**Kick-off: six-axis industrial robot arm for clean-room handling**

Makers of large flat panels lift, turn over and set down heavy panels in clean halls, all day. They need a floor-mounted six-axis arm that does this without shedding dirt or grease. We expect to build 150 a year.

Targets:
- Payload 166 kg, gripper included. Reach 2,654 mm from the first axis to the wrist centre. Tell us how far ahead of the tool face the load's centre may lie.
- Speed at least 100°/s on the three main axes, 150°/s on the next two and 230°/s at the tool.
- Travel at least 300° in all at the base, 120° each way in wrist bend, and 300° each way in forearm roll and tool twist.
- Repeatability ±0.3 mm.
- If power fails, the loaded arm stays where it is.
- Outer surfaces can be wiped down. No lubricant may reach the room.
- Mass at most 1,300 kg, so that customers can place the arm with their own fork-lift.
- The fixed base, with its connectors, fits on 1,300 × 1,000 mm of floor and takes M20 floor bolts.

It must mate with:
- grippers to ISO 9409-1-125-6-M10;
- our existing control cabinet, which gives three-phase 200 V for the motors, 24 V for brakes and 5 V for encoders;
- two 6 mm air lines at 6 bar, needed at the elbow.

This is a premium product. Buyers pay for clean running and uptime, but cost still counts where they see no benefit.

We have machining, gear cutting, sheet-metal and welding shops. Outside suppliers cover castings, forgings, extrusions, plastics and rubber moulding, printing, heat treatment, coating, and the usual drive and control components.

The designer's answer:

**What 166 kg does at full stretch**

The load weighs 166 × 9.81 = 1,628 N. I split the reach into 305 mm from swivel to shoulder, 1,140 mm of lower arm, and a forearm 1,210 mm long that lies 200 mm above the elbow axis. The lower arm leans forward to 80° only, and with a forearm of 1,192 mm the wrist centre would stop 18 mm short. I lengthened the forearm, as only its tube and shafts grow with it. Stretched out, that is 305 + 1,140 × sin 80° + √(1,210² + 200²) = 2,654 mm. The tool face is 240 mm further out.

At the elbow the load asks 1,628 × 1.466 = 2,387 N·m. Forearm and wrist add about 1,165 by estimate. At the shoulder everything together asks an estimated 8,600 N·m. For the swivel, inertia counts: an estimated 2,450 kg·m² stretched out.

**Keeping weight away from the wrist**

Three wrist motors weigh 32 kg. Mounted near the wrist they would stand about 1 m further out and add some 310 N·m at the elbow, whose drive has only about 170 to spare. I put them at the elbow and drive the wrist through three nested shafts. No motor or cable then goes out to the wrist. The price is that roll disturbs bend and twist, and bend disturbs twist, so the controller must compensate.

A parallel link could bring the elbow motor down to the shoulder. It would relieve the shoulder by only 26 × 9.81 × 1.14 = 290 N·m, and would add open pivots and limit how far the forearm folds. The elbow motor stays on its axis.

The lower arm stands on one side only and bows outward, so the forearm folds past it. A fork would need a second leg where the elbow motor sits.

**Carrying the shoulder's 8,600 N·m**

A 4.5 kW motor gives 28.6 N·m. Through 171:1 that is 4,890, or 4,150 rated after losses: half the need. Doubling motor and reducer would add mass and cost. A gas balancer pulls 22 to 32 kN on a 175 mm crank instead, at most 5,600 N·m. Its line passes through the shoulder axis when the lower arm is upright, where the drive can hold the level forearm's 3,550 N·m alone. By estimate it leaves the drive 3,940 N·m at most.

**Six drives**

All reducers are bought cycloidal units with their own main bearings, chosen for low backlash and for tilting moment.

| Axis | Ratio | Rated / peak, N·m | Speed |
|---|---|---|---|
| Swivel | 162 | 3,136 / 7,840 | 110°/s |
| Shoulder | 171 | 4,150 / 11,000 | 110°/s |
| Elbow | 171 | 3,720 / 9,300 | 110°/s |
| Roll, bend | 92 | 951 / 2,300 | 170°/s |
| Twist | 87 | 490 / 1,200 | 260°/s |

The swivel's peak gives 7,840 / 2,450 = 3.2 rad/s², so it reaches full speed in 0.6 s. The shoulder motor turns at 110/6 × 171 = 3,135 rpm, under its limit of 3,200.

Tilting moment picks two reducers. The shoulder unit sees an estimated 12,400 N·m and bears 14,000. The roll unit sees 3,900 and bears 4,000.

The inner shaft is the slenderest. Its Ø12 neck behind the spline carries 1,200 / 41 = 29 N·m at peak, about 86 MPa in shear. Tempered 42CrMo4 yields at about 375 MPa in shear; fatigue at the neck's sharp corners has still to be worked out.

**Castings for structure, sheet and formed plastic for skin**

At 150 a year, sand casting suits the hollow, curved structure. Weldments would need many fitted plates and leave seams to clean; permanent moulds would not pay back.

Base, turning frame, lower arm and wrist body are ductile iron. The lower arm's middle is a box about 203 × 154 mm with 13 mm walls. Bending there, with the arm stretched and loaded, is about 6,000 N·m, or 13 MPa. Even a hard stop's estimated 92,000 N·m would make only 194 MPa there, and ductile iron yields at about 250. Elbow housing, forearm and the smaller wrist housings are A356 aluminium, because their weight hangs on elbow and shoulder. Cores, draft and machined pads follow from the process.

Shoulder cap, bend cap and elbow cover are vacuum-formed ABS, since injection tools cost too much at this volume. Shrouds, hood and connector box are laser-cut, bent sheet.

The elbow and wrist spur gears are finish-hobbed in tempered 42CrMo4. No quench follows to warp them. The mitre gears have only their teeth induction-hardened, so the broached splines keep their size. The swivel pair is case-hardened.

**Keeping grease and oil inside**

Every reducer joint has an O-ring or lip seal. Weep holes at the three main motors lead leaking grease away before it reaches a brake. The shoulder's would let it out into the room, so a closed cup is screwed into that hole and emptied at service. The elbow's spur pairs run in an oil bath closed by three shaft seals and the wrist motors' own oil seals.

**Standing on the floor**

The foot is 894 mm wide and takes ten M20 bolts. I estimate 92,000 N·m of tipping in a hard stop. Tipping forwards is worst, as only four bolts stand at the rear, on average 0.745 m from the front edge: 92,000 / (4 × 0.745) = 31 kN each.

**Cables through a turning joint**

Power, signal and air pass up the hollow swivel in a sleeve of 85 mm bore. Over the 585 mm on the axis they twist 165°, or 282° a metre, so motor cores are loose, fine-stranded and PTFE-insulated. The encoder cables' life under this twist is to be tested. Under the rear hood the lines for elbow and wrist meet a junction socket. From there a conduit runs outside the arm to the elbow. This is the wearing part: it unplugs and lifts out of hinged clamps.

**Building and servicing it**

1. The base stands on an open stand. The turning frame comes down with its reducer, which is bolted from beneath.
2. The base harness is threaded before the lower arm goes on. Elbow and forearm follow.
3. The wrist is built on a bench. Its three splines engage one after another, while each wheel is turned by hand through its motor's bore. The wrist motors go in last.
4. Balancer, arm harness and covers finish the arm. The balancer is charged in place.

Pilots centre the main joints, diamond dowels clock them, and a pin through two reamed holes zeroes each axis.

**Check against the brief**

- Payload: 166 kg not yet shown, and to be tested. Stretched out, the load's centre may lie about 80 mm ahead of the tool face; then the elbow needs about 3,680 of its 3,720 N·m, and the shoulder up to 3,940 of 4,150. Both rest on estimated weights, which must be replaced by weighed ones before release.
- Reach: met, 305 + 1,140 × sin 80° + 1,226.4 = 2,654 mm. The folded poses that the controller bars have still to be checked with the forearm of 1,210 mm.
- Speed: met, 110, 170 and 260°/s; the twist motor then turns at up to 3,910 of its 4,000 rpm.
- Travel: met, 330° at the base, ±135° bend, ±360° roll and twist.
- Repeatability: to be tested.
- Holding without power: met while the balancer has gas, with at most 3,940 N·m at the shoulder and 3,680 at the elbow against 7,695 from each brake; missed without it. Without gas, the shoulder brake's 45 × 171 = 7,695 N·m is less than 8,600, so the balancer carries a pressure gauge that must be read. That alone holds nothing up: the shoulder motor needs a brake above 8,600 / 171 = 50 N·m, by a margin to be worked out for stopping the moving arm, and within the cabinet's 24 V supply. The model below still lacks this brake, and the conduit's sleeve and the plugs named in the next point; all hold up its release.
- Wiping and leaks: not yet met, and to be tested. The outside conduit with its clamps is hard to clean. Both need a smooth, removable sleeve, whose cut and wear at the moving bends have to be worked out. The bend cover's screw heads stand proud and its pockets would hold dirt, so a smooth cap covers them all; it comes off for draining and zeroing. Open holes in frame and arm need plugs, not yet in the model.
- Mass: met by calculation. The specification states my sum of the assemblies, 1,182 kg, to be weighed.
- Floor space: met, about 1,113 × 894 mm with the sockets. M20 bolts: met.
- Tool face: met, six M10 on Ø125. Some grippers centre in the Ø80 recess, others on the rim. The flange is Ø184, where the standard has Ø160, so the front 10 mm of its rim are turned down to Ø160. That leaves no room for a second bolt circle, and the twist axis's two zeroing holes stand outside the step.
- Cabinet supply: the voltages match; whether it gives 30 A per main motor, 12.5 A per wrist motor and 6 A for the brakes must be checked. Two air lines: met, led to the elbow.
- Cost: not costed.

Weak spots I accept, except the first two, which stay open:
- The roll reducer has under 3% to spare in tilting, by estimate. Work out the load from weighed parts, or fit a larger unit.
- One wrist bearing lasts an estimated 7,000 h at constant rated torque and 15 rpm of the axes; its life in real duty must be worked out.
- The controller must bar a few folded poses in which the hand would touch arm, hood or base.
- A full-speed overrun of the swivel bends its stop pin, which is then renewed.
- About 0.1 l of oil stays in the elbow after draining.
- The largest sheet pieces need their edges brushed by hand.

design.py (build123d, millimetres) builds the pieces and their assembly, and ends with product, the parts list, where each made piece names the folder of its shop programs. Its other words: bodies: what moves as one, the first standing still; joins: how the copies of a body hold; joints: a tree, each at 0 in the pose drawn; flexible: thin and springy; loops: pins that close a linkage; couples: gears, screws, belts and cables; order: each copy with the way it comes from, and how far; show: about six seconds of the product at work; stands: false if it is held, hung or bolted down; mounted: what a wall, door or bench holds; yearly: how many are made in a year; spec: the ratings, loads, sizes and flows of such a product; drives: what moves each axis; tools: tool points with their payload; unit: two parts of one bought reducer or screw; harnesses: wires and cables with their ends, holds and runs, cut to length. Part 1 of 5:

FILE: design.py
"""Six-axis clean-room handling robot: 166 kg payload, 2654 mm reach."""

import math
from functools import cache
from typing import NamedTuple

from build123d import *


X, Y, Z = Vector(1, 0, 0), Vector(0, 1, 0), Vector(0, 0, 1)
CUT, COMMON = Mode.SUBTRACT, Mode.INTERSECT
HANGING = (Align.CENTER, Align.CENTER, Align.MAX)
PITCH = {3: 0.5, 4: 0.7, 5: 0.8, 6: 1, 8: 1.25, 10: 1.5, 12: 1.75, 14: 1, 16: 2, 20: 2.5}
CLEARANCE = {3: 3.4, 4: 4.5, 5: 5.5, 6: 6.6, 8: 9, 10: 11, 12: 13.5, 16: 17.5}
COUNTERBORE = {5: 10, 6: 11, 8: 15, 10: 18, 12: 20}
RIVET_BUSHES = {4: (7, 3, 9.5, 3.8), 5: (8.4, 3, 11, 4.4), 6: (9.7, 3, 12.5, 5.7), 8: (13, 2, 16, 6.4)}  # hole, sheet, body, height
DRAFT, LEAD_IN = 1.2, 1.5
EDGE_BREAK, SPOT_FACE = 0.4, 2  # chamfer on cut edges that a hand meets; depth of a screw's seat in a cast skin
GRIP, PIN_GRIP = 0.006, 0.028  # interference on the radius of a bearing's seat, and of a pressed pin
SPIGOT_PLAY, SEAT_PLAY = 0.06, 0.04  # on the radius of a housing's spigot, and of the seat for a bought drive's pilot
SLIP, BOND, HUB_GRIP = 0.008, 0.02, 0.009  # on the radius: play of a bearing's sliding ring, play of a bonded ring, interference in a wheel's hub
DOWEL, SMALL_DOWEL, DOWEL_GRIP, DOWEL_PLAY, DOWEL_RELIEF = (10, 20), (6, 16), 0.01, 0.02, 30
SHIM = 0.5  # nominal; each is chosen at assembly to set its mitre gear's backlash


class Holes(NamedTuple):
    """Like holes in a face that looks along `face`. Spots are the other two coordinates at that level, or whole points if level is None."""
    face: Vector
    level: float
    spots: list
    d: float
    depth: float
    kind: str = "drill"  # or "tap", "ream"
    sunk: tuple = None  # counterbore: diameter, depth
    spare: float = 3  # pitches drilled past the thread
    pointed: bool = False
    edge: float = 0  # chamfer of the mouth

    @property
    def mouths(self):
        return [Vector(s) if self.level is None else point(self.face, self.level, *s) for s in self.spots]


class Reducer(NamedTuple):
    """A cycloidal reducer; depths count back from its output face."""
    length: float
    carrier_d: float
    pilot_d: float
    flange_d: float
    case: tuple
    flange: tuple
    case_spots: list
    case_screw: int
    carrier_spots: list
    carrier_screw: int
    bore: float
    ratio: float
    dowel_at: float  # on the carrier's x axis
    dowel: tuple = DOWEL

    @property
    def case_seat(self):
        return self.pilot_d / 2 + SEAT_PLAY

    @property
    def carrier_seat(self):
        return self.carrier_d / 2 + SEAT_PLAY


class Motor(NamedTuple):
    square: float
    length: float
    encoder_d: float
    encoder_length: float
    pilot_d: float
    bolt_circle: float
    screw: int
    flange: float
    shaft_d: float
    shaft_length: float
    key: float

    @property
    def seat(self):
        return self.pilot_d / 2 + SEAT_PLAY


def point(axis, level, u=0, v=0):
    return Vector(level, u, v) if axis.X else Vector(u, level, v) if axis.Y else Vector(u, v, level)


def polar(r, angle, centre=(0, 0)):
    return centre[0] + r * math.cos(math.radians(angle)), centre[1] + r * math.sin(math.radians(angle))


def facing(axis, level, centre=(0, 0), turn=0):
    """A place whose z looks along the axis and whose x points `turn` degrees round it."""
    return Plane(point(axis, level, *centre), point(axis, 0, *polar(1, turn)), axis).location


def circle_of(count, d, start=0, centre=(0, 0)):
    return [polar(d / 2, start + 360 * k / count, centre) for k in range(count)]


def grid(us, vs):
    return [(u, v) for u in us for v in vs]


def shifted(spots, centre):
    return [(u + centre[0], v + centre[1]) for u, v in spots]


def oblong(us, vs, r=0):
    return [(us[0], vs[0], r), (us[1], vs[0], r), (us[1], vs[1], r), (us[0], vs[1], r)]


def centred(width, height, r=0, centre=(0, 0)):
    return oblong((centre[0] - width / 2, centre[0] + width / 2), (centre[1] - height / 2, centre[1] + height / 2), r)


def deburred(holes):
    """Holes that stay open to the hand."""
    return holes._replace(edge=EDGE_BREAK)


def tapped(face, level, spots, size, depth):
    return Holes(face, level, spots, size, depth, "tap")


def tapped_blind(face, level, spots, size, depth):
    """In the wall of a grease chamber, which the drill must not break through."""
    return Holes(face, level, spots, size, depth, "tap", spare=1.6)


def reamed(face, level, spot, d, depth):
    return Holes(face, level, [spot], d, depth, "ream")


def dowelled(face, level, spot, dowel=DOWEL):
    """One of the two holes of a dowel that clocks a joint"""
    return reamed(face, level, spot, dowel[0], dowel[1] / 2 + 1)


def radial(axis, level, r, angle, d, depth, kind="drill", centre=(0, 0)):
    """A hole that runs toward an axis."""
    return Holes(point(axis, 0, *polar(1, angle)), None, [point(axis, level, *polar(r, angle, centre))], d, depth, kind)


def weep(motor_face, r, angle, centre=(0, 0)):
    """Opens the room between a main motor and its reducer's seal: a leak shows before grease reaches the brake"""
    mouth, end = point(Y, motor_face + 17, *polar(r, angle, centre)), point(Y, motor_face + 9, *polar(54, angle, centre))
    return Holes((mouth - end).normalized(), None, [mouth], 11, (mouth - end).length, pointed=True)


def bushed(face, level, spots, size):
    """Holes for rivet bushes, in a sheet too thin to tap."""
    return Holes(face, level, spots, *RIVET_BUSHES[size][:2])


def passing(face, level, spots, size, depth, sunk=0):
    return Holes(face, level, spots, CLEARANCE[size], depth, sunk=(COUNTERBORE[size], sunk) if sunk else None)


# ---------------------------------------------------------------- axes
SHOULDER_X, SHOULDER_Z = 305, 780
ARM_LENGTH, ELBOW_OFFSET, FOREARM_LENGTH, WRIST_LENGTH = 1140, 200, 1210, 240
LEAN = 23
AXIS_2 = (SHOULDER_X, SHOULDER_Z)
AXIS_3 = polar(ARM_LENGTH, 90 + LEAN, AXIS_2)
FLOOR = Location()
SHOULDER = Pos(point(Y, 0, *AXIS_2))
ARM = SHOULDER * Rot(0, -LEAN, 0)
ELBOW = Pos(point(Y, 0, *AXIS_3))
FORE = ELBOW * Pos(0, 0, ELBOW_OFFSET)
WRIST = FORE * Pos(FOREARM_LENGTH, 0, 0)

# ---------------------------------------------------------------- bought drives, sized after catalogue units
MAIN_MOTOR = Motor(176, 200, 100, 58, 114.3, 200, 12, 18, 28, 54, 8)  # ordered with the 28 shaft
WRIST_MOTOR = Motor(110, 220, 80, 40, 95, 130, 8, 12, 19, 55, 6)  # long and slow: its pinion runs at 12 m/s at most
TWIST_MOTOR = WRIST_MOTOR._replace(length=190, shaft_length=38)
MOTORS = {1: MAIN_MOTOR, 2: MAIN_MOTOR, 3: MAIN_MOTOR, 4: WRIST_MOTOR, 5: WRIST_MOTOR, 6: TWIST_MOTOR}
REDUCER_1 = Reducer(125, 330, 385, 440, (14, 125), (65, 95), circle_of(24, 412), 12, circle_of(18, 280), 16, 138, 35, 95)
# Reducers 2 and 4 are sized by the tilting moment at the middle of their main bearings: 12400 N m from balancer and swivel together, 3900 N m from the bend drive's peak with the force of load and wrist.
REDUCER_2 = Reducer(140, 280, 330, 375, (12, 92), (27, 57), circle_of(24, 353), 12, circle_of(21, 210), 16, 48.1, 171, 128)
REDUCER_3 = Reducer(112, 220, 252, 300, (12, 90), (32, 60), circle_of(20, 276), 12, circle_of(18, 176, 10), 16, 48.1, 171, 100)
REDUCER_4 = Reducer(96, 170, 200, 234, (18, 96), (68, 84), circle_of(16, 217, 11.25), 10, [polar(68, a + k) for a in (90, 270) for k in (-40, -20, 0, 20, 40)], 10, 66, 51, 68)
REDUCER_5 = Reducer(88, 148, 176, 212, (10, 88), (38, 58), circle_of(12, 198, 15), 8, [polar(58, a + k) for a in (90, 270) for k in (-60, -30, 0, 30, 60)], 10, 54, 51, -56)
REDUCER_6 = Reducer(62, 115, 135, 160, (15, 62), (44, 62), circle_of(16, 148), 6, circle_of(12, 100, 15), 8, 36, 41, 50, SMALL_DOWEL)
O_RING_CORD, O_RING_GROOVE = 3, (4, 2.3)  # groove: width, depth
O_RING_SEAT = Pos(0, 0, -O_RING_GROOVE[1] / 2)
GASKET_T, GASKET_GAP = 1, 0.8
INPUT_SEAL = (48, 70, 8)
BRAKE_LENGTH, MOTOR_SHOULDER, SOCKET_DEPTH = 50, 6, 8
CLAMP_HEIGHT, CLAMP_PITCH, CLAMP_FOOT, CLAMP_WIDTH = 40, 84, 8, 28
CONDUIT_D, TRUNK_D = 48, 32
CLIP_SIZE, CLIP_BORE, CLIP_SCREWS = (56, 22, 32), 14, grid((-19, 19), (0,))

# ---------------------------------------------------------------- zeroing: with the lower arm upright and the forearm level, a pin passes two reamed holes across each joint
ZERO_SPOTS = {1: (-105, 290), 2: (202, -72), 3: (190, 5), 4: polar(101.5, 281), 5: (-120, 0), 6: (0, -84)}
ZERO_PINS = {1: 18, 2: 12, 3: 12, 4: 6, 5: 6, 6: 6}


def zeroing(axis, face, level, depth, centre=(0, 0)):
    return reamed(face, level, *shifted([ZERO_SPOTS[axis]], centre), ZERO_PINS[axis], depth)


# ---------------------------------------------------------------- base
FOOT_PLAN = [(413, -447, 50), (413, 447, 50), (-362, 447, 30), (-425, 270, 60), (-425, -270, 60), (-362, -447, 30)]
FOOT_PADS, FOOT_PAD_SIZE = grid((-268, 320), (-354, 354)), 180
REAR_ANCHORS, REAR_PAD_D = grid((-372,), (-262, 262)), 72
PLATE_Z = (8, 25)
DRUM_R, DRUM_RING_R, DRUM_RING_Z, SHROUD_Z, SHROUD_T = 400, 414, 64, (80, 272), 2  # the shrouds end under the skirt, and come off sideways
SHROUD_SEAM, SHROUD_GAP = -5, 0.15
SHROUD_FEET, SHROUD_FOOT_R = (-122, -72, -22, 22, 72, 122), 418
SEAM_SCREW_ANGLE, SEAM_SCREW_Z = 4, 256
PEDESTAL_Z = 200
PEDESTAL_DECK, PEDESTAL_BORE_R = 34, 54
TUNNEL_Y, TUNNEL_Z = (-215, 25), 138
TUNNEL = oblong((-150, -2), (22, 124), 15)
SWIVEL_STOP, SWIVEL_STOP_Z, STOP_SEAT_D, STOP_SEAT = (0, -310), 208, 64, 78
STOP_POST_R, STOP_RIB_T, ZERO_POST_R = (66, 54), 26, (24, 18)  # at foot and top
# The grease of axis 1 leaves by a channel under the reducer's carrier and a drilling to a plug behind the far shroud
DRAIN_CHANNEL, DRAIN_CHANNEL_WIDTH, DRAIN_FLOOR = (73, 103), 18, 177
DRAIN_Z, DRAIN_FACE, DRAIN_BOSS = 185, 214, 40
CORNER_HOLES, PLATE_HOLES = {22: [(-60, 14), (30, 14), (34, -80)], 25: [(34, -32)], 12: [(-22, 0), (-2, -42)]}, [(52, -108), (-97, 50)]
CORNER_PAD, CORNER_PAD_Z = [(-82, -5, 12), (-82, 40, 12), (60, 40, 30), (60, -98, 12), (20, -98, 12)], 29  # raised seat of the floor bolts
BOX_X, BOX_Y, BOX_Z, BOX_SLOPE, BOX_T = (-673, -425), (-260, 30), (8, 219), (76, 30), 3
BOX_BOLTS = grid((-195, 12), (45, 115))
EARTH_STUD, EARTH_STUD_LENGTH, EARTH_NUT, EARTH_LUG = (-175, 80), 30, 6, 1.2


def at_corner(pad, spots):
    return [(pad[0] + math.copysign(1, pad[0]) * u, pad[1] + math.copysign(1, pad[1]) * v, *radius) for u, v, *radius in spots]


def corner_holes(level, spots, d):
    return deburred(Holes(Z, level, [spot for pad in FOOT_PADS for spot in at_corner(pad, spots) if math.hypot(*spot) > DRUM_RING_R + d], d, level))


BASE_HOLES = {
    **{f"corner {d}": corner_holes(CORNER_PAD_Z, spots, d) for d, spots in CORNER_HOLES.items()},
    "plate": corner_holes(PLATE_Z[1], PLATE_HOLES, 12),
    "rear floor": deburred(Holes(Z, PLATE_Z[1], REAR_ANCHORS, 22, PLATE_Z[1])),
    "edge": deburred(tapped(Z, PLATE_Z[1], grid((-161, -111, 213), (-430, 430)), 8, 10)),
    "tunnel side": deburred(tapped(-Y, TUNNEL_Y[0] - 2, grid((-366,), (42, 122)), 8, 12)),
    "dowel": dowelled(Z, PEDESTAL_Z, (REDUCER_1.dowel_at, 0)),
    "zero": zeroing(1, Z, SWIVEL_STOP_Z, 25),
    "reducer": passing(Z, PEDESTAL_Z, REDUCER_1.carrier_spots, 16, PEDESTAL_DECK),
    "shroud": tapped(Z, DRUM_RING_Z, [polar(SHROUD_FOOT_R, a) for a in SHROUD_FEET], 6, 13),
    "box": tapped(-X, BOX_X[1], BOX_BOLTS, 8, 17),
    "earth": tapped(-X, BOX_X[1], [EARTH_STUD], 6, 12),
    "drain way": Holes(Y, DRAIN_FACE, [(0, DRAIN_Z)], 14, DRAIN_FACE - DRAIN_CHANNEL[1] - 4),
    "drain": tapped(Y, DRAIN_FACE, [(0, DRAIN_Z)], 16, 27),
}
BASE_PADS = {"feet": [(*spot, 0) for spot in FOOT_PADS + REAR_ANCHORS]}  # a point on each milled pad whose edge is broken
FOOT_MOUTHS = [(-Z, 0, holes.d / 2, spot) for name, holes in BASE_HOLES.items() if name.startswith(("corner", "rear floor")) for spot in holes.spots]
CABLE_MOUTH = (-Z, PEDESTAL_Z - PEDESTAL_DECK, PEDESTAL_BORE_R, (0, 0))

# ---------------------------------------------------------------- connector box
LID_T, PLATE_T = 2, 1
BOX_LID, BOX_LID_SCREWS = ((-595, -425), (-260, 30)), grid((-582, -438), (-245, -115, 15))
AIR_PANEL, AIR_PANEL_SCREWS = ((-671, -583), (10, 164)), grid((-661, -593), (22, 154))
AIR_FITTINGS = grid((-644, -610), (62, 90, 118))
BATTERY_COVER, BATTERY_COVER_SCREWS = ((-579, -486), (78, 180)), grid((-571, -494), (86, 172))
BATTERY_SCREWS = grid((-532,), (102, 156))
SOCKETS, SOCKET_WINDOW, SOCKET_SCREWS = [(-85, 58), (-48, 135)], (108, 35), grid((-65, 65), (-16, 16))  # bulkhead housings of size 24B
BOARD_SIZE, BOARD_AT, BOARD_SCREWS, BOARD_LIFT = (110, 80, 1.6), (-178, 138), grid((-50, 50), (-35, 35)), 11
BOX_CLAMP = (-452, -85)

# ---------------------------------------------------------------- turning frame
TABLE_R, TABLE_Z, TABLE_DECK = 386, (320, 410), 20
DECK_PAD_Z = 418
HUB_Z = PEDESTAL_Z + REDUCER_1.flange[1]
SKIRT_R, SKIRT_Z, SKIRT_FLANGE, SKIRT_SCREWS = 420, 276, 12, circle_of(12, 724, 15)
SKIRT_BOSSES, SKIRT_BOSS_Z = circle_of(12, 2 * SKIRT_R, -2), TABLE_Z[0] - 2
SWIVEL_MODULE, SWIVEL_TEETH, SWIVEL_GEAR_Z = 2.5, (22, 102), (359, 384)
MOTOR_1_ANGLE = 195
MOTOR_1 = polar(SWIVEL_MODULE * sum(SWIVEL_TEETH) / 2, MOTOR_1_ANGLE)
PINION_SEAL, PINION_SEAL_Z, PINION_WAY_D = (65, 85, 8), 395, 72  # the pinion's teeth pass through its lip
WEEP_1 = Vector(*polar(PINION_SEAL[1] / 2, MOTOR_1_ANGLE, MOTOR_1), DECK_PAD_Z - MOTOR_SHOULDER)  # from above that seal down into the drum
CENTRE_GEAR_SCREWS, CENTRE_GEAR_BORE, CENTRE_GEAR_WEB = circle_of(6, 144), 116, 11
SLEEVE_D, SLEEVE_SCREWS, SLEEVE_FLANGE, SLEEVE_RING_Z = 95, circle_of(4, 112, 45), 6, 406
MOTOR_2_Y, REDUCER_2_Y, CAP_Y = -100, 72, (-155, -390)
BARREL_FACE, BARREL_FLOOR = REDUCER_2_Y - REDUCER_2.flange[1], REDUCER_2_Y - REDUCER_2.case[1] - 2
BARREL = [(0, CAP_Y[0]), (157, CAP_Y[0]), (160, -58, 40), (188, -20, 20), (188, BARREL_FACE), (0, BARREL_FACE)]
NECK_ROWS = [(400, 322, 378), (490, 322, 378), (530, 320, 362), (575, 320, 340), (615, 330, 345), (680, 370, 385)]  # z, front x on the near and far side
SIDE_Y = (-230, -172)
SIDE_BODY = [(-128, 400), (-128, 590, 40), (45, 772, 25), (102, 768, 25), (172, 635, 60), (258, 585, 20), (258, 400)]
SIDE_NOSE_R, SIDE_HOLLOW_R = 55, (201, 180)  # its rounded front corner, and its hollow round the cap
SIDE_ROOM = [(61, 420, 10), (220, 420, 10), (220, 572, 10), (164, 619, 40), (119, 677, 60), (95, 744, 8), (61, 744, 8)]
SIDE_LID, SIDE_LID_SCREWS = ((-120, 134), (415, 576)), [(-108, 565), (6, 565), (120, 565), (-108, 428), (-24, 428), (120, 428)]
CORNER_LID, CORNER_LID_SCREWS = [(-112, 618, 8), (-18, 618, 10), (-18, 718, 8)], [(-82, 630), (-32, 630), (-32, 683)]
RATING_PLATE, RATING_PLATE_SCREWS = ((2, 98), (615, 672)), grid((8, 92), (621, 666))
FORK_PAD_X, FORK_PAD_Y = (-134, 102), 400
SWIVEL_ARROW = [(-35, 362), (8, 362), (8, 355), (39, 366), (8, 377), (8, 370), (-35, 370)]  # cast on: the way in which axis 1 counts
SHOULDER_ARROW = [(38, 742), (57, 742), (57, 738), (70, 745), (57, 752), (57, 748), (38, 748)]
FORK_PAD_BLEND = [(120, 392), (128, 392, 3), (130, 366, 14), (166, 344), (120, 344)]
TABLE_CHEEK = [(-294, -297, 4), (-232, -346, 200), (-152, -386), (-152, -344), (-264, -267)]  # carries the rim on from the near fork-lift pad to the guard
INDEX_PAD = oblong((-24, -6), (384, 408), 3)
HOOD_Y, HOOD_T, HOOD_LIP = (-168, 106), 2, 14
HOOD_LINE = [(-358, 497), (-358, 722), (-35, 882), (30, 882)]
HOOD_TONGUE, HOOD_TONGUE_SCREWS = (150, -112), grid((92, 126), (-140,))
HOOD_FOOT, HOOD_FOOT_SCREWS = ((-292, -148), -226), grid((-274, -246), (-200,))
BALANCER_ANCHOR, BALANCER_FACE, BALANCER_CRANK, BALANCER_Y = (-270, 626), 160, polar(175, 195), 184
BALANCER_PIN, PIN_BOSS_D, POST_TOP = (55, 50, 40), 90, 678  # pin: seat diameter and depth, journal diameter
PIN_LOCK_DEPTH, PIN_LOCK_R, PIN_LOCK_SCREW = 27, 24.5, (8, 20)  # groove for the set screw that keeps each pin in
HOOD_FAR_SCREWS, POST_Y = grid((-295, -235), (530,)), (HOOD_Y[1], BALANCER_FACE - 4)
POST, POST_ROUND = [(-330, 400), (-324, POST_TOP, 45), (-220, POST_TOP, 45), (-160, 400)], 6
# Under the post a rib spans from the hub to the guard rim, and takes the balancer's pull off the deck
POST_RIB, POST_RIB_Y = [(-160, 302), (-196, 302, 3), (-204, 324, 25), (-350, 324), (-398, 365), (-398, 391), (-160, 391)], (POST_Y[0] + 13, POST_Y[1] - 13)
MAST_X, MAST_SCREWS, MAST_CLAMP_Z = 70, grid((112,), (-30, 30)), 700  # 585 of the trunk lie on axis 1 below the clamp and twist 282 degrees a metre
SLEEVE_RELIEF = oblong((50, 66), (-46, 46), 6)  # the sleeve's flange bears on machined metal only
JUNCTION_X, JUNCTION_Y, JUNCTION_Z = (-222, -42), (50, 103), 605  # the bracket at which the arm's harness unplugs
JUNCTION_SOCKET, JUNCTION_UNIONS, JUNCTION_SCREWS = (-150, 80), grid((-60,), (69, 91)), grid((-185, -115), (86,))
JUNCTION_FOOT_Z = 422  # as cast, clear above the machined pad
JUNCTION_PADS = {DECK_PAD_Z - 3: oblong((-228, -36), (60, 104), 8), JUNCTION_FOOT_Z: oblong((-228, -36), (72, 104), 8)}
SWIVEL_LUG, SWIVEL_LUG_Y = [(-32, 260, 4), (32, 260, 4), (32, 301, 30), (52, 391), (-52, 391), (-32, 301, 30)], (234, 338)
SWIVEL_LUG_ROOT, ZERO_BOSS = [(-34, 324, 4), (34, 324, 4), (48, 391), (-48, 391)], [(0, 306), (19, 306, 3), (22, 391), (0, 391)]
# The root is a hollow box with walls of 22; its core is printed through a window in each side
LUG_CORE, LUG_WINDOW = [(-7, 312, 6), (7, 312, 6), (28, 390, 8), (-28, 390, 8)], (36, (286, 364))
LUG_CORE_SIDE = [(224, 400), (224, 346, 8), (256, 346, 8), (256, 300), (316, 300), (316, 346, 8), (344, 346, 8), (344, 400)]
DECK_CLAMP, DECK_CLAMP_ANGLE = (0, 190), 45
DECK_CLIP = (-168, -196)
LEDGE, LEDGE_Z, LEDGE_SCREWS = oblong((170, 300), (235, 345), 10), 424, grid((205, 265), (268,))
BRACKET_Y, BRACKET_T = 360, 6
BRACKET_CLAMPS = [((222, 490), 0), ((370, 612), 100)]  # place, heading


def clamp_spots(centre, heading):
    return [polar(CLAMP_PITCH / 2, heading + side, centre) for side in (90, -90)]


def motor_spots(motor, centre=(0, 0)):
    return circle_of(4, motor.bolt_circle, 45, centre)


def ring_groove(r, level):
    """Radii and levels of the groove for an O-ring round a spigot."""
    return (r - O_RING_GROOVE[1], r), (level - O_RING_GROOVE[0] / 2, level + O_RING_GROOVE[0] / 2)


# ---------------------------------------------------------------- shoulder cap
CAP_WALL, COVER_WALL, COVER_GAP = 3, 4, 0.2
CAP_LINE = [(155, CAP_Y[0]), (149, -235, 150), (126, -308, 60), (48, CAP_Y[1], 14), (0, CAP_Y[1])]
CAP_CHUTE = (44, 168)  # half width, drop below the axis
CAP_SCREW_Y, CAP_SCREW_R, CAP_SCREW_ANGLES = -166, 150, (125, 305)
CAP_SCREWS = [tapped(point(Y, 0, *polar(1, a)), None, [point(Y, CAP_SCREW_Y, *polar(CAP_SCREW_R, a, AXIS_2))], 5, 14) for a in CAP_SCREW_ANGLES]
SHOULDER_WEEP = weep(MOTOR_2_Y, 160, 205, AXIS_2)
LEAK_CUP, LEAK_CUP_SEAT = (25, 45), (26, 4.5)  # cup: diameter and length; seat: spot face in the barrel, diameter and depth
FRAME_HOLES = {
    "reducer 1": tapped(-Z, HUB_Z, REDUCER_1.case_spots, 12, 24),
    "skirt": tapped(-Z, TABLE_Z[0], SKIRT_SCREWS, 8, 18),
    "motor 1": tapped_blind(Z, DECK_PAD_Z, motor_spots(MAIN_MOTOR, MOTOR_1), 12, 20),
    "sleeve": tapped(Z, DECK_PAD_Z, SLEEVE_SCREWS, 6, 13),
    "mast": tapped(Z, DECK_PAD_Z, MAST_SCREWS, 8, 15),
    "clamp": tapped(Z, DECK_PAD_Z, clamp_spots(DECK_CLAMP, DECK_CLAMP_ANGLE), 6, 13),
    "clip": tapped(Z, DECK_PAD_Z, shifted(CLIP_SCREWS, DECK_CLIP), 6, 13),
    "bracket": tapped(Z, LEDGE_Z, LEDGE_SCREWS, 8, 13),
    "hood tongue": tapped(Z, HOOD_LINE[-1][1] - HOOD_T, HOOD_TONGUE_SCREWS, 12, 22),
    "hood foot": tapped(Z, HOOD_LINE[0][1] - 7, HOOD_FOOT_SCREWS, 8, 17),
    "reducer 2": tapped(Y, BARREL_FACE, shifted(REDUCER_2.case_spots, AXIS_2), 12, 24),
    "motor 2": tapped_blind(-Y, MOTOR_2_Y, motor_spots(MAIN_MOTOR, AXIS_2), 12, 20),
    "side lid": tapped(-Y, SIDE_Y[0], SIDE_LID_SCREWS + CORNER_LID_SCREWS, 6, 13),
    "rating plate": tapped(-Y, SIDE_Y[0], RATING_PLATE_SCREWS, 3, 7),
    "fork near": deburred(tapped(-Y, -FORK_PAD_Y, grid(FORK_PAD_X, (342, 383)), 16, 26)),
    "fork far": deburred(tapped(Y, FORK_PAD_Y, grid(FORK_PAD_X, (342, 383)), 16, 26)),
    "grease 1": tapped(Z, DECK_PAD_Z, grid((36,), (-59, 59)), 6, 28),
    "grease 2": tapped(-Y, MOTOR_2_Y, circle_of(2, 220, 0, AXIS_2), 6, 28),
    "hood far side": passing(Y, POST_Y[1], HOOD_FAR_SCREWS, 8, POST_Y[1] - POST_Y[0]),
    "pin lock": tapped(Z, POST_TOP, [(BALANCER_ANCHOR[0], BALANCER_FACE - PIN_LOCK_DEPTH)], 8, 26),
    "junction": tapped(Z, JUNCTION_FOOT_Z, JUNCTION_SCREWS, 8, 15),
    "weep": SHOULDER_WEEP,
    "leak cup": Holes(SHOULDER_WEEP.face, None, [SHOULDER_WEEP.mouths[0] + SHOULDER_WEEP.face * 2], 16, 14.5, "tap", sunk=LEAK_CUP_SEAT),
    "weep 1": Holes(Vector(*polar(-1, MOTOR_1_ANGLE), 1).normalized(), None, [WEEP_1], 6, 42),
    "zero 1": deburred(zeroing(1, Z, TABLE_Z[1], TABLE_Z[1] - ZERO_BOSS[0][1])),
    "zero 2": deburred(zeroing(2, Y, 62, 20, AXIS_2)),
    "guard": tapped(Z, 402, [polar(400, angle) for angle in (141, 147, 207, 213)], 8, 14),
    "front": tapped(Z, TABLE_Z[1], [polar(370, angle) for angle in (-14, -9)], 6, 12),
    "hood boss": tapped(-Y, -165, grid((76,), (796, 837)), 12, 24),
    "stop lug": deburred(Holes(-Y, -12, [polar(208, -24, AXIS_2)], 25, 30)),
    "eye bolts": deburred(tapped(Z, TABLE_Z[1], [polar(320, a) for a in (72, 120, 145, 170, 190, 205)], 12, TABLE_DECK)),
    "switch leads": Holes(-Y, SIDE_Y[1] - 14, grid((-75, 25), (460, 533)), 11, 14),
    **{f"cap {k}": holes for k, holes in enumerate(CAP_SCREWS)},
}
FRAME_MOUTHS = {"reducer 1": (-Z, HUB_Z, REDUCER_1.case_seat, (0, 0)), "sleeve": (Z, DECK_PAD_Z, SLEEVE_D / 2, (0, 0)), "reducer 2": (Y, BARREL_FACE, REDUCER_2.case_seat, AXIS_2),
                "seal": (-Y, MOTOR_2_Y + MOTOR_SHOULDER, INPUT_SEAL[1] / 2, AXIS_2), "pinion seal": (Z, DECK_PAD_Z - MOTOR_SHOULDER, PINION_SEAL[1] / 2, MOTOR_1)}
FRAME_PADS = {"deck": [(*DECK_CLAMP, DECK_PAD_Z), (*LEDGE_SCREWS[0], LEDGE_Z)],  # a point on each milled pad whose edge is broken
              "near": [(x, -FORK_PAD_Y, sum(TABLE_Z) / 2) for x in FORK_PAD_X],
              "far": [*[(x, FORK_PAD_Y, sum(TABLE_Z) / 2) for x in FORK_PAD_X], point(Y, BALANCER_FACE, *polar(PIN_BOSS_D / 2 - 5, 0, BALANCER_ANCHOR))]}
SHOULDER_LUGS = [(-15, -1), (172, 1)]  # angle of the face that the buffer meets, and the way the lug runs from it

# ---------------------------------------------------------------- lower arm: origin on axis 2, z along the arm
ARM_ROWS = [  # z, rear x, front x, inner y, outer y; behind the barrel both outer corners pass the hub's cover and run out on its rim
    (40, -168, 168, 84, 156), (110, -144, 150, 92, 196), (180, -110, 134, 106, 254), (280, -100, 116, 122, 306), (380, -99, 106, 134, 322), (480, -98, 104, 142, 320),
    (620, -99, 104, 142, 296), (715, -101, 104, 142, 273), (800, -108, 104, 121, 254), (880, -116, 104, 104, 232), (950, -118, 106, 103, 216), (1020, -122, 116, 103, 208), (1110, -134, 136, 103, 196)]
ARM_WALL, ARM_CORNER = 13, 20
REDUCER_3_Y = 85
LOWER_HUB = dict(z=0, r=185, face=REDUCER_2_Y, floor=REDUCER_2_Y + 34, back=BALANCER_FACE, recess=124, cover=142)
UPPER_HUB = dict(z=ARM_LENGTH, r=146, face=REDUCER_3_Y, floor=REDUCER_3_Y + 34, back=196, recess=106, cover=124)
HUB_PILOT, HUB_DISH = 4, 12
STOP_BLOCK, STOP_BLOCK_SCREWS, STOP_SPIGOT = (44, 56, 32), grid((-14, 14), (-20, 20)), (25, 24)  # the spigot takes the blow
SPARE_STOPS = [(-98, 204), (64, 216), (106, 194)]
STOP_BLOCKS = [(6, REDUCER_2_Y, 224), (75, 56, 298), (-28, 99, 922)]  # x, seat y, z: for both ends of axis 2, the folded forearm, the raised forearm
STOP_PADS = oblong((50, 100), (266, 330), 5), oblong((-56, 14), (886, 958), 8)
STOP_SHELF_Y = 106  # the flat beside the large buffer's post
BUFFER, LARGE_BUFFER = (50, 30, 46), (68, 44, 62)  # high, wide, long
BUFFER_SEAT, BUFFER_TUBE = 12, (8.2, 10)  # the screw bears on a steel tube
ARM_CLAMP, ARM_CLAMP_Y, ARM_CLAMP_ANGLE = (0, 430), 326, 77
ARM_CLAMP_PAD = centred(110, 54, 8, ARM_CLAMP)
ARM_EDGE_PADS = [((-108, -133), (128, 186), (902, 978)), ((-102, -121), (138, 180), (822, 910)), ((98, 108), (188, 232), (656, 700))]  # x, y, z
BRACKET_PADS, BRACKET_PAD_Y = [((-88, -6), (392, 478)), ((46, 92), (420, 486))], 132  # for the user's brackets: x, z
ZERO_BOSS_D, ZERO_BOSS_BLEND = 66, [(178, 10), (188, -26, 40), (216, -45), (194, -102), (162, -99, 40), (134, -119)]
CRANK_WAY = point(Y, 0, *BALANCER_CRANK).normalized()
ZERO_EAR, ZERO_EAR_Y = [(130, ARM_LENGTH - 30), (212, ARM_LENGTH - 15, 18), (212, ARM_LENGTH + 25, 18), (130, ARM_LENGTH + 40)], (102, 124)
SCALE_PLATE, SCALE_SCREWS, SCALE_TICKS, TICK = ((-7, 27), (-13, 13)), grid((0,), (-7, 7)), {-8: 6, -4: 6, 0: 12, 4: 6, 8: 6}, 0.3  # ticks: place, length; their width and depth
SCALE_SEATS = [facing(-Y, hub["face"] + 8 - HUB_PILOT, polar(hub["r"] - 10, angle, (0, hub["z"])), angle) for hub, angle in ((LOWER_HUB, -33), (UPPER_HUB, -90))]


def cover_spots(hub):
    return circle_of(8, hub["recess"] + hub["cover"], 0, (0, hub["z"]))


def spare_stop_screws(centre):
    """A stop block's screws, turned with it about axis 2."""
    turn = math.degrees(math.atan2(centre[1], centre[0])) - 90
    return [polar(math.hypot(u, v), turn + math.degrees(math.atan2(v, u)), centre) for u, v in STOP_BLOCK_SCREWS]


ARM_HOLES = {
    "reducer 2": passing(Y, LOWER_HUB["floor"], REDUCER_2.carrier_spots, 16, 34),
    "reducer 3": passing(Y, UPPER_HUB["floor"], shifted(REDUCER_3.carrier_spots, (0, ARM_LENGTH)), 16, 34),
    "lower cover": tapped(Y, LOWER_HUB["back"], cover_spots(LOWER_HUB), 5, 11),
    "upper cover": tapped(Y, UPPER_HUB["back"], cover_spots(UPPER_HUB), 5, 11),
    "clamp": tapped(Y, ARM_CLAMP_Y, clamp_spots(ARM_CLAMP, ARM_CLAMP_ANGLE), 6, 11),
    **{f"drains {k}": tapped(Y, hub["floor"] - HUB_DISH, grid((-20, 20), (hub["z"],)), 8, 20) for k, hub in ((2, LOWER_HUB), (3, UPPER_HUB))},
    "pin lock": tapped(CRANK_WAY, None, [point(Y, BALANCER_FACE - PIN_LOCK_DEPTH, *BALANCER_CRANK) + CRANK_WAY * (PIN_BOSS_D / 2)], 8, 20),
    "spare stops": deburred(Holes(-Y, REDUCER_2_Y, [*SPARE_STOPS, ZERO_SPOTS[2]], STOP_SPIGOT[0], STOP_SPIGOT[1] + 1, "ream")),
    "spare stop screws": deburred(tapped(-Y, REDUCER_2_Y, [spot for centre in SPARE_STOPS for spot in spare_stop_screws(centre)], 6, 17)),
    **{f"spigot {k}": reamed(-Y, y, (x, z), STOP_SPIGOT[0], STOP_SPIGOT[1] + 1) for k, (x, y, z) in enumerate(STOP_BLOCKS)},
    **{f"block {k}": tapped(-Y, y, shifted(STOP_BLOCK_SCREWS, (x, z)), 6, 17) for k, (x, y, z) in enumerate(STOP_BLOCKS)},
    "dowel 2": dowelled(-Y, REDUCER_2_Y, (REDUCER_2.dowel_at, 0)),
    "dowel 3": dowelled(-Y, REDUCER_3_Y, (REDUCER_3.dowel_at, ARM_LENGTH)),
    "zero 2": deburred(zeroing(2, Y, 125, 28)),
    "scales": tapped(-Y, None, [(seat * Pos(*s)).position for seat in SCALE_SEATS for s in SCALE_SCREWS], 4, 9),
    "zero 3": deburred(zeroing(3, Y, ZERO_EAR_Y[1], ZERO_EAR_Y[1] - ZERO_EAR_Y[0], (0, ARM_LENGTH))),
}
ARM_PADS = {"near": [*STOP_BLOCKS, point(Y, REDUCER_2_Y, *ZERO_SPOTS[2])], "far": [point(Y, ARM_CLAMP_Y, *ARM_CLAMP)]}  # a point on each milled pad whose edge is broken
CRANK_BOSS_EDGE = (55, 335)  # between these angles the boss of the balancer's pin stands free of the hub's rim

# ---------------------------------------------------------------- elbow: origin on axis 3
MOTOR_3_Y, ELBOW_DRUM_R = -58, 155
ELBOW_FACE = REDUCER_3_Y - REDUCER_3.flange[1]
GEAR_CASE_X, GEAR_ROOM_X, GEAR_CASE_BORE = (210, 338), (234, 311), 170
GEAR_CASE_FLOOR, OIL_PLUG_X = 87, 275
GEAR_ROOM_STEP, TWIST_ROOMS = 257, (112, 62)  # behind the bend gear the back wall is 47 thick, but for the rooms of the twist gear and its pinion
ELBOW_ROOM, ELBOW_WINDOW = [(118, 146, 4), (150, 152, 20), (206, 152, 24), (206, 92, 14), (236, 54, 10), (186, 0, 6), (176, 62), (142, 118)], (174, 114)
BEAM_Y, BEAM_TOP, BEAM_ROUND, BEAM_FILLET, BEAM_WALL = (-47, 58), 205, 22, 9.5, 24
BEAM = [(0, 0), (44, 162), (130, 180, 60), (170, BEAM_TOP, 40), (250, BEAM_TOP), (296, 130), (296, 92), (158, -55)]
BEAM_ROOT = [(0, 0), (296, 130), (296, 92), (112, -104)]
COLLAR_R, COLLAR_FILLET = (155, 172), 4  # a collar carries the beam's far wall right round the flange of reducer 3
COLLAR = [(ELBOW_DRUM_R, -20, 20), (COLLAR_R[1], 10, 20), (COLLAR_R[1], BEAM_Y[1], 2)]
COLLAR_FLAT, COLLAR_FLAT_ANGLE = 161, -42  # clears the underside of the cover
TOOLING_EARS, TOOLING_EAR_X = [(-181, 115), (-181, 295), (25, 339)], (313, 327)  # bolt the casting on its forearm's face while the motors' seats are cut
# a rib ties the top of the gear case to the beam; it is thick where the lower arm's buffer has passed
RIB_BACK = [(152, 228), (214, 276, 20), (284, 276, 10), (284, 200)]
ELBOW_RIB = {66: [(76, 140), (76, 168), *RIB_BACK, (216, 140)], 80: [*RIB_BACK, (216, 166)]}
ELBOW_LUG, ELBOW_LUG_Y = [(166, -10, 4), (204, -12, 6), (270, 59, 4), (256, 77, 2), (166, 12, 2)], (40, 94)  # its last face meets the buffer squarely, 2 degrees past the range
SPUR_MODULE, SPUR_WIDTH = 2, 16
SPUR_BACKLASH, QUENCHED_BACKLASH = 0.08, 0.2  # of a mesh; each gear is thinned by half
AXIS_4 = (0, ELBOW_OFFSET)
WRIST_PAIRS = {4: dict(teeth=(45, 81), angle=205, x=281), 5: dict(teeth=(45, 81), angle=152.5, x=262), 6: dict(teeth=(23, 49), angle=90, x=240)}
WRIST_MOTORS = {k: polar(SPUR_MODULE * sum(pair["teeth"]) / 2, pair["angle"], AXIS_4) for k, pair in WRIST_PAIRS.items()}
FOREARM_SCREWS, FOREARM_DOWELS = circle_of(16, 194, 11.25), (97, -108.5)  # y of the dowel at the elbow and at the wrist
COVER_SIDE, COVER_RIM, COVER_ROUND = -330, 58, 12
COVER_OUTLINE = [(-128, 337), (-221, 61), (-214, -98), (12, -238, 120), (283, 60), (376, 60), (376, 334), (338, 363)]
COVER_FACE = dict(rear_top=(-78, 285), front_top=(304, 291), front=(304, 156), crook=(266, 154), low_front=(14, -108), low_rear=(-41, -108), rear=(-142, 69))
COVER_FACETS = [("rear_top", "front_top", (334, -210, 355)), ("front_top", "front", (368, -190, 200)), ("front_top", (368, -190, 324), (334, -210, 355)),
                ("rear", "rear_top", (-212, -270, 60)), ("rear", "low_rear", (-205, -280, -93)), ("low_rear", "low_front", (-6, -275, -200))]
COVER_CROOK = [("crook", "low_front", (282, -195, 64)), ("crook", "front", (282, -195, 64))]
COVER_BLENDS = {"low_rear": 30, "low_front": 30, "crook": 45}  # radii of the edges that run off the face from these corners
COVER_SCREWS = grid((-18,), (15, 46))
STRAP_X, STRAP_Z, STRAP_T, STRAP_SCREWS = -96, (2, 60), 6, grid((-126,), (15, 46))
BACK_PLATE_T, BACK_PLATE_SCREWS = 3, [(300, 312), *[polar(172, angle) for angle in (115, 165, 195, 275)], (163, -36), (200, 76), (255, 85)]
ELBOW_HOLES = {
    "reducer": tapped(Y, ELBOW_FACE, REDUCER_3.case_spots, 12, 26),
    "motor 3": tapped_blind(-Y, MOTOR_3_Y, motor_spots(MAIN_MOTOR), 12, 20),
    "wrist motors": tapped_blind(-X, GEAR_CASE_X[0], [s for centre in WRIST_MOTORS.values() for s in motor_spots(WRIST_MOTOR, centre)], 8, 16),
    "forearm": tapped_blind(X, GEAR_CASE_X[1], shifted(FOREARM_SCREWS, AXIS_4), 10, 19.5),
    "grease 3": tapped(-Y, MOTOR_3_Y, [(106, 0), (0, -106)], 6, 28),
    "oil drain": tapped(-Z, GEAR_CASE_FLOOR, [(OIL_PLUG_X, WRIST_MOTORS[4][0])], 8, 14),  # at the lowest point of the gear case's oil bath
    "oil filler": tapped(-Y, -174, [(OIL_PLUG_X, WRIST_MOTORS[5][1])], 8, 14),
    "weep": weep(MOTOR_3_Y, ELBOW_DRUM_R + 2, 250),
    "tooling": passing(X, TOOLING_EAR_X[1], TOOLING_EARS, 6, TOOLING_EAR_X[1] - TOOLING_EAR_X[0]),
    "dowel": dowelled(X, GEAR_CASE_X[1], (FOREARM_DOWELS[0], ELBOW_OFFSET)),
    "zero": zeroing(3, Y, ELBOW_LUG_Y[1], 16),
    "strap": tapped(-Y, MOTOR_3_Y, STRAP_SCREWS, 8, 16),
    "back plate": tapped(Y, COVER_RIM, BACK_PLATE_SCREWS, 5, 11),
    "vents": Holes(Y, BEAM_Y[1], circle_of(3, 34, 0, ELBOW_WINDOW), 9, BEAM_WALL),
}
ELBOW_MOUTHS = {"reducer": (Y, ELBOW_FACE, REDUCER_3.case_seat, (0, 0)), "forearm": (X, GEAR_CASE_X[1], GEAR_CASE_BORE / 2, AXIS_4), "seal": (-Y, MOTOR_3_Y + MOTOR_SHOULDER, INPUT_SEAL[1] / 2, (0, 0))}

# ---------------------------------------------------------------- forearm: x from axis 3
TUBE_R, TUBE_BORE_R, FOREARM_FLANGE, FOREARM_END = 74, 60, 18, 882
ELBOW_FLANGE_R, WRIST_FLANGE, WRIST_FLANGE_R = 108, 36, REDUCER_4.flange_d / 2
FOREARM_FLOOR = FOREARM_END - 15  # of the recess that centres reducer 4
SHAFT_SEAL_X = FOREARM_FLOOR - 9
FOREARM_BEADS = (722, 732)
NAME_PLATE_X, NAME_PLATE_ANGLE, NAME_PLATE_SCREWS = (374, 592), 32, grid((383, 580), (155, 205))
CONDUIT_BLOCK_X, CONDUIT_BLOCK_Y, CONDUIT_BLOCK_SCREWS = (378, 428), 80, grid((390, 416), (0,))
BLOCK_SLOT = (124, 76, 46)  # roof, middle, width
BLOCK_FACE = 132
ELBOW_CLAMP, ELBOW_CLAMP_HEADING, ELBOW_CLAMP_TILT = Vector(403, 125, -98), 40, 25
ELBOW_CLAMP_SEAT = Pos(ELBOW_CLAMP) * Rot(0, -ELBOW_CLAMP_HEADING, -ELBOW_CLAMP_TILT) * Rot(-90, 0, 0)
SPLINE_MODULE, SPLINE_NECK = 1, 11
# seat: diameter and length for wheel and bearing; the splines find the wrist one by one, 24, 16 and 32 before it is home
SHAFTS = {4: dict(d=55, bore=39, x=(296, 894), seat=(50, 50), key=14, teeth=48, spline=14),
          5: dict(d=32, bore=22.2, x=(272, 1120), seat=(30, 31), key=13, teeth=30, spline=14),
          6: dict(d=18, bore=0, x=(236, 1158), seat=(15, 20), key=10, teeth=15, spline=26)}
SEAL_TRACK = 40  # on the outer shaft's front end
GUIDES, GUIDE_PLAY = {4: (32, 40, 20), 5: (18, 22, 20)}, 0.1  # bushes that steady the shaft inside each tube: pressed into the outer one, bonded on a mandrel into the middle one
ELBOW_RING_X = GEAR_CASE_X[1] - 9
FOREARM_GROOVE = ring_groove(GEAR_CASE_BORE / 2, ELBOW_RING_X)
CIRCLIP_GROOVE = ((39, 41.75), (GEAR_CASE_X[1] - 10.65, GEAR_CASE_X[1] - 8))  # DIN 472, 80 x 2.5
FOREARM_HOLES = {
    "rear": passing(X, GEAR_CASE_X[1] + FOREARM_FLANGE, FOREARM_SCREWS, 10, FOREARM_FLANGE),
    "front": passing(-X, FOREARM_END - WRIST_FLANGE, REDUCER_4.case_spots, 10, WRIST_FLANGE),
    "grease in": tapped(Y, WRIST_FLANGE_R, [(FOREARM_FLOOR, 0)], 6, 20),
    "grease out": tapped(-Z, -WRIST_FLANGE_R, [(FOREARM_FLOOR, 0)], 8, 20),
    "block": tapped(Y, CONDUIT_BLOCK_Y, CONDUIT_BLOCK_SCREWS, 8, 20),
    "rear dowel": dowelled(-X, GEAR_CASE_X[1], (FOREARM_DOWELS[0], 0)),
    "front dowel": dowelled(X, FOREARM_END, (FOREARM_DOWELS[1], 0)),
    "tool pads": tapped(Z, TUBE_R + 8, grid((520, 615, 770), (0,)), 8, 12),
    **{f"name plate {k}": tapped(point(X, 0, *polar(1, a)), None, [point(X, x, *polar(TUBE_R, a))], 4, 9) for k, (x, a) in enumerate(NAME_PLATE_SCREWS)},
}

# ---------------------------------------------------------------- wrist: origin at the wrist centre
REDUCER_4_X, REDUCER_5_Y, REDUCER_6_X = FOREARM_END - FOREARM_LENGTH + REDUCER_4.flange[1], -62, 220
ROLL_X = (REDUCER_4_X - REDUCER_4.flange[0], REDUCER_4_X - 4)
ROLL_SCREWS, ROLL_DOWEL, ROLL_SEAL = circle_of(8, 211, 22.5), (106, 0), (REDUCER_4.carrier_d, 190, 8)
NECK_X, NECK_SIZE, NECK_FLANGE_R = -219, (98, 82, 32), 107.5  # wide, high, corner
SCREW_SEAT_X, SCREW_SEAT_R = NECK_X + 2, (59.5, 78)  # the turned ring under the heads of the roll joint's screws
NECK_FLARE = {SCREW_SEAT_X: (117, 115, 57), -198: (105, 94, 42), -172: NECK_SIZE}
HEAD_R, HEAD_FRONT, HEAD_SIDE, HEAD_SEAL = 74, 56, 63, (65, 85, 8)
MITRE_MODULE = 4
MITRE_BORE, MITRE_BORE_X, MITRE_BORE_Y = 90, -47, -22  # bored to these depths, past the tips of both large mitre gears
GEAR_ROOM_D, END_CAP_SEAT = 88, 11  # behind the end cap the bore steps in, and leaves the 6813 a shoulder 1 thick
NECK_CORE = [(26, -270), (26, -135), (29, -120), (29, -69), (32, -66), (32, -50), (43, -50), (43, 80)]  # as cast, before boring
# Each of the two nested mitre gears has a bearing behind its teeth and one at the end of its stem. With both drives at their rated torque the 6905 bears 890 N
# and the 6909 2000 N: they last 13000 and 7000 h at 15 rpm of the axes.
MITRE_BEARINGS = {6905: (36, 45), 6805: (73, 80), 6909: (50, 62), 6908: (94, 106)}  # from the gears' apex
TRAIN_TEETH, TRAIN_Y = 29, (103, 117)
IDLER_X = SPUR_MODULE * TRAIN_TEETH
TRANSFER_X = 2 * IDLER_X
IDLER_SEAT, IDLER_FOOT_R = (17, 6), 20  # diameter and depth for the spigot; the foot lifts at 105 N m, and the peak load gives 38
CARTRIDGE_D, CARTRIDGE_Y, CARTRIDGE_SCREWS = 65, 40, [polar(39, a) for a in (60, 120, 240, 300)]
FORK_Y, FORK_GAP, FORK_Z, FORK_FRONT = 95, (-68, HEAD_SIDE + 2), 93, 156
BEND_RING_R, BEND_COVER_Y, BEND_COVER_SCREWS = 130, (REDUCER_5_Y - REDUCER_5.flange[1], -178), circle_of(16, 240, 11.25)
BEND_DRAIN_Y, BEND_DRAIN_R = -162, 95  # the spot face in the cover's cone on which its drain starts
BEND_CAP_WALL, BEND_CAP_SCREWS = 3, grid((-40, 40), (0,))
BEND_CAP_LINE = [(130.8, -121), (130.2, -141), (91.5, BEND_COVER_Y[1]), (0, BEND_COVER_Y[1])]  # its inside, clear of all screw heads
BEND_CAP_HOLES = passing(-Y, BEND_COVER_Y[1] - BEND_CAP_WALL, BEND_CAP_SCREWS, 5, BEND_CAP_WALL)
GEAR_COVER_Y, GEAR_COVER_SCREWS = 132, [polar(56, 130), polar(56, 230), *grid((56, 128), (-55, 55))]
NOSE_R, NOSE_FLANGE, NOSE_END, NOSE_SCREWS = 90, 12, 214, grid((-72, 72), (-74, 74)) + grid((-84, 84), (-56, 56))

NOSE_DOWEL, NOSE_RECESS, FORK_SEAT = (86, -42), 4.5, REDUCER_5.flange_d / 2 + SEAT_PLAY
TOOL_FLANGE_D, TOOL_RIM = 184, (160, 10)  # rim: diameter and length of the turned-down front, on which a gripper may centre
TWIST_SCALE_X, TWIST_SCALE_ANGLES = (173, 182), (157, 193)
ROLL_HOLES = {"reducer": tapped(-X, ROLL_X[0], ROLL_SCREWS, 5, 10), "dowel": dowelled(-X, ROLL_X[0], ROLL_DOWEL, SMALL_DOWEL), "zero": zeroing(4, X, ROLL_X[1], 9)}
CASE_4_HOLES = {"housing": passing(-Z, -REDUCER_4.flange[1], ROLL_SCREWS, 5, REDUCER_4.flange[1] - REDUCER_4.flange[0], sunk=8),
                "forearm dowel": dowelled(-Z, -REDUCER_4.flange[1], (FOREARM_DOWELS[1], 0)), "housing dowel": dowelled(Z, -REDUCER_4.flange[0], ROLL_DOWEL, SMALL_DOWEL)}
HEAD_MOUTH, CARTRIDGE_MOUTHS = (Y, HEAD_SIDE, HEAD_SEAL[1] / 2, (0, 0)), [(Y, FORK_Y, CARTRIDGE_D / 2, (x, 0)) for x in (0, TRANSFER_X)]
WRIST_BODY_HOLES = {
    "reducer 4": passing(X, SCREW_SEAT_X, REDUCER_4.carrier_spots, 10, SCREW_SEAT_X - REDUCER_4_X),
    "reducer 5": tapped_blind(-Y, REDUCER_5_Y, REDUCER_5.carrier_spots, 10, 18),
    "dowel 4": dowelled(-X, REDUCER_4_X, (REDUCER_4.dowel_at, 0)),
    "dowel 5": dowelled(-Y, REDUCER_5_Y, (REDUCER_5.dowel_at, 0)),
    "jacking": tapped(-X, REDUCER_4_X, [(-REDUCER_4.dowel_at, 0)], 8, SCREW_SEAT_X - REDUCER_4_X),
    "zero 4": zeroing(4, -X, ROLL_X[1] + 1, 10),
    "zero 5": zeroing(5, -Y, -NECK_SIZE[0] / 2, 10),
    "grease": tapped(Y, NECK_SIZE[0] / 2, [(-160, 0)], 6, 24),
}
FORK_HOLES = {
    "bend cover": tapped(-Y, BEND_COVER_Y[0], BEND_COVER_SCREWS, 8, 18),
    "gear cover": tapped(Y, FORK_Y, GEAR_COVER_SCREWS, 6, 13),
    "cartridges": tapped(Y, FORK_Y, CARTRIDGE_SCREWS + shifted(CARTRIDGE_SCREWS, (TRANSFER_X, 0)), 6, 13),
    "idler": tapped_blind(Y, FORK_Y - IDLER_SEAT[1], [(IDLER_X, 0)], 8, 17),
    "grease": tapped(-Y, -FORK_Y, [(134, 46)], 6, 10),
    "grease way": Holes(-Y, -FORK_Y, [(134, 46)], 5, 42),
    "grease outlet": Holes(X, FORK_FRONT - NOSE_RECESS, [(-56, 46)], 6, 21),
    "nose": tapped(X, FORK_FRONT, NOSE_SCREWS, 8, 17),
    "dowel": dowelled(X, FORK_FRONT, NOSE_DOWEL, SMALL_DOWEL),
    "zero": zeroing(5, -Y, BEND_COVER_Y[0], 50),
    "tooling": passing(-Y, BEND_COVER_Y[0], [polar(120, angle) for angle in (-135, -67.5, 67.5, 135)], 6, 50),  # bolt it down while the cartridges' seats are bored
}
BEND_COVER_HOLES = {"rim": passing(-Y, BEND_COVER_Y[0] - 14, BEND_COVER_SCREWS, 8, 14, sunk=4), "reducer": passing(-Y, BEND_COVER_Y[1] - 1, REDUCER_5.case_spots, 8, 59, sunk=34),
                    "jacking": tapped(-Y, BEND_COVER_Y[0] - 14, circle_of(4, 240), 8, 14),  # the zeroing pin passes the rear one
                    "cap": tapped_blind(-Y, BEND_COVER_Y[1], BEND_CAP_SCREWS, 5, 7.5),
                    "drain seat": radial(Y, BEND_DRAIN_Y, BEND_DRAIN_R + 6, 180, 10, 6), "drain": radial(Y, BEND_DRAIN_Y, BEND_DRAIN_R, 180, 5, 18, "tap")}
NOSE_HOLES = {"fork": passing(X, FORK_FRONT + NOSE_FLANGE, NOSE_SCREWS, 8, NOSE_FLANGE), "reducer": tapped(-X, REDUCER_6_X - REDUCER_6.flange[0], REDUCER_6.case_spots, 6, 15),
              "dowel": reamed(-X, FORK_FRONT, NOSE_DOWEL, SMALL_DOWEL[0], NOSE_FLANGE + 1), "zero": zeroing(6, X, NOSE_END, 10)}
TOOL_FLANGE_HOLES = {  # ISO 9409-1-125-6-M10
    "tool": deburred(tapped(X, WRIST_LENGTH, circle_of(6, 125), 10, 15)),
    "pin": deburred(reamed(X, WRIST_LENGTH, polar(62.5, 90), 10, 12)),
    "zero": deburred(zeroing(6, X, WRIST_LENGTH - TOOL_RIM[1], 26 - TOOL_RIM[1])),
    "dowel": dowelled(-X, REDUCER_6_X, (REDUCER_6.dowel_at, 0), SMALL_DOWEL),
    "reducer": deburred(passing(X, WRIST_LENGTH, REDUCER_6.carrier_spots, 8, 20, sunk=9)),
}


def rim_place(edge, share):
    """A place on the elbow cover's rim: z outward, y toward the cover's face."""
    start, end = (point(Y, COVER_RIM, *COVER_OUTLINE[k % len(COVER_OUTLINE)][:2]) for k in (edge, edge + 1))
    return Plane(start + (end - start) * share, end - start, Y.cross(end - start)).location


# ---------------------------------------------------------------- holes and profiles of covers, brackets and turned housings
SHROUD_NOTCH, SHROUD_NOTCH_Z = 38.5, TUNNEL_Z + 2
SEAM_STRAP_Z, SEAM_STRAP_ANGLE, SEAM_STRAP_T = (150, 270), 7, 8
TRAY_HOLES = {
    "base": passing(-X, BOX_X[1] - BOX_T, BOX_BOLTS, 8, BOX_T),
    "earth": passing(X, BOX_X[1], [EARTH_STUD], 6, BOX_T),
    "sockets": bushed(-X, BOX_X[0], [s for centre in SOCKETS for s in shifted(SOCKET_SCREWS, centre)], 4),
    "board": tapped(X, BOX_X[0] + BOX_T, shifted(BOARD_SCREWS, BOARD_AT), 3, BOX_T),
    "clamp": bushed(Z, BOX_Z[0] + BOX_T, clamp_spots(BOX_CLAMP, 0), 6),
}
ROOF_HOLES = bushed(Z, BOX_Z[1], BOX_LID_SCREWS, 5)
BOX_SIDE_HOLES = bushed(-Y, 0, AIR_PANEL_SCREWS + BATTERY_COVER_SCREWS, 5)
AIR_HOLES = Holes(-Y, BOX_Y[0] - BOX_T, AIR_FITTINGS, 14.4, BOX_T)
AIR_OUTLETS = Holes(Y, COVER_RIM + BACK_PLATE_T, [(-140, 240), (-130, 270)], 14.4, BACK_PLATE_T)
BATTERY_HOLES = tapped(Y, BOX_Y[0], BATTERY_SCREWS, 3, BOX_T)
DECK_PAD = [(-244, -134, 15), (-56, -134, 15), (-56, -68, 12), (135, -68, 15), (135, 68, 15), (-244, 68, 15)]
SKIRT_HOLES = passing(-Z, TABLE_Z[0] - SKIRT_FLANGE, SKIRT_SCREWS, 8, SKIRT_FLANGE, sunk=SPOT_FACE)
SKIRT_BOSS_HOLES = tapped(Z, SKIRT_BOSS_Z, SKIRT_BOSSES, 6, 12)
HOOD_FAR_X, HOOD_FAR_HOLES = -20, bushed(Y, HOOD_Y[1], HOOD_FAR_SCREWS, 8)
CAP_HOLES = [passing(point(Y, 0, *polar(1, a)), None, [point(Y, CAP_SCREW_Y, *polar(156, a))], 5, 8) for a in CAP_SCREW_ANGLES]
BRACKET_HOLES = tapped(-Y, BRACKET_Y, [s for clamp in BRACKET_CLAMPS for s in clamp_spots(*clamp)], 6, BRACKET_T)
STOP_BLOCK_SPIGOT = [(0, -STOP_SPIGOT[1]), (STOP_SPIGOT[0] / 2 - 1.01, -STOP_SPIGOT[1]), (STOP_SPIGOT[0] / 2 - 0.01, 1 - STOP_SPIGOT[1]), (STOP_SPIGOT[0] / 2 - 0.01, 0), (0, 0)]
STOP_BLOCK_HOLES = [passing(Z, STOP_BLOCK[2], STOP_BLOCK_SCREWS, 6, STOP_BLOCK[2], sunk=7), *(tapped(X * side, side * STOP_BLOCK[0] / 2, [(0, STOP_BLOCK[2] / 2)], 8, 16) for side in (1, -1))]
COVER_COLLAR_R, COVER_COLLAR_X = 88, 380  # left by trimming round the forearm
COVER_DRAFT, COVER_TAB_WIDTH, COVER_TAB_SCREW = 1.5, 28, 13
COVER_TABS = [rim_place(edge, share) for edge, share in ((7, 0.25), (7, 0.65), (0, 0.75), (2, 0.3))]  # bent from the back plates
COVER_WALLS = [place * Rot(-COVER_DRAFT, 0, 0) for place in COVER_TABS]
COVER_HOLES = Holes(-Y, COVER_SIDE, COVER_SCREWS, 9, COVER_WALL)
COVER_RIM_HOLES = [Holes(Plane(wall).z_dir, None, [(wall * Pos(0, COVER_TAB_SCREW, 1)).position], 7, COVER_WALL + 2) for wall in COVER_WALLS]
COVER_TAB_HOLES = [bushed(Plane(wall).z_dir, None, [(wall * Pos(0, COVER_TAB_SCREW, -COVER_WALL)).position], 5) for wall in COVER_WALLS]
GEAR_CASE_PLAN = [(56, GEAR_CASE_FLOOR, 14), (56, 332, 14), (-174, 332, 24), (-174, GEAR_CASE_FLOOR, 14)]
MOTOR_PAD = [(56, 216, 9), *GEAR_CASE_PLAN[1:], (-59, 87), (-59, 216)]  # 1 proud of the cast face
BRANCH_D = 25
CONDUIT_BLOCK_PLAN = [(394, 150, 8), (CONDUIT_BLOCK_X[0], 150, 6), (CONDUIT_BLOCK_X[0], -36, 12), (368, -52, 8), (368, -86, 8), (415, -144, 8), (443, -144, 6), (443, -118, 8),
                      (CONDUIT_BLOCK_X[1], -95, 12), (CONDUIT_BLOCK_X[1], 130, 6)]
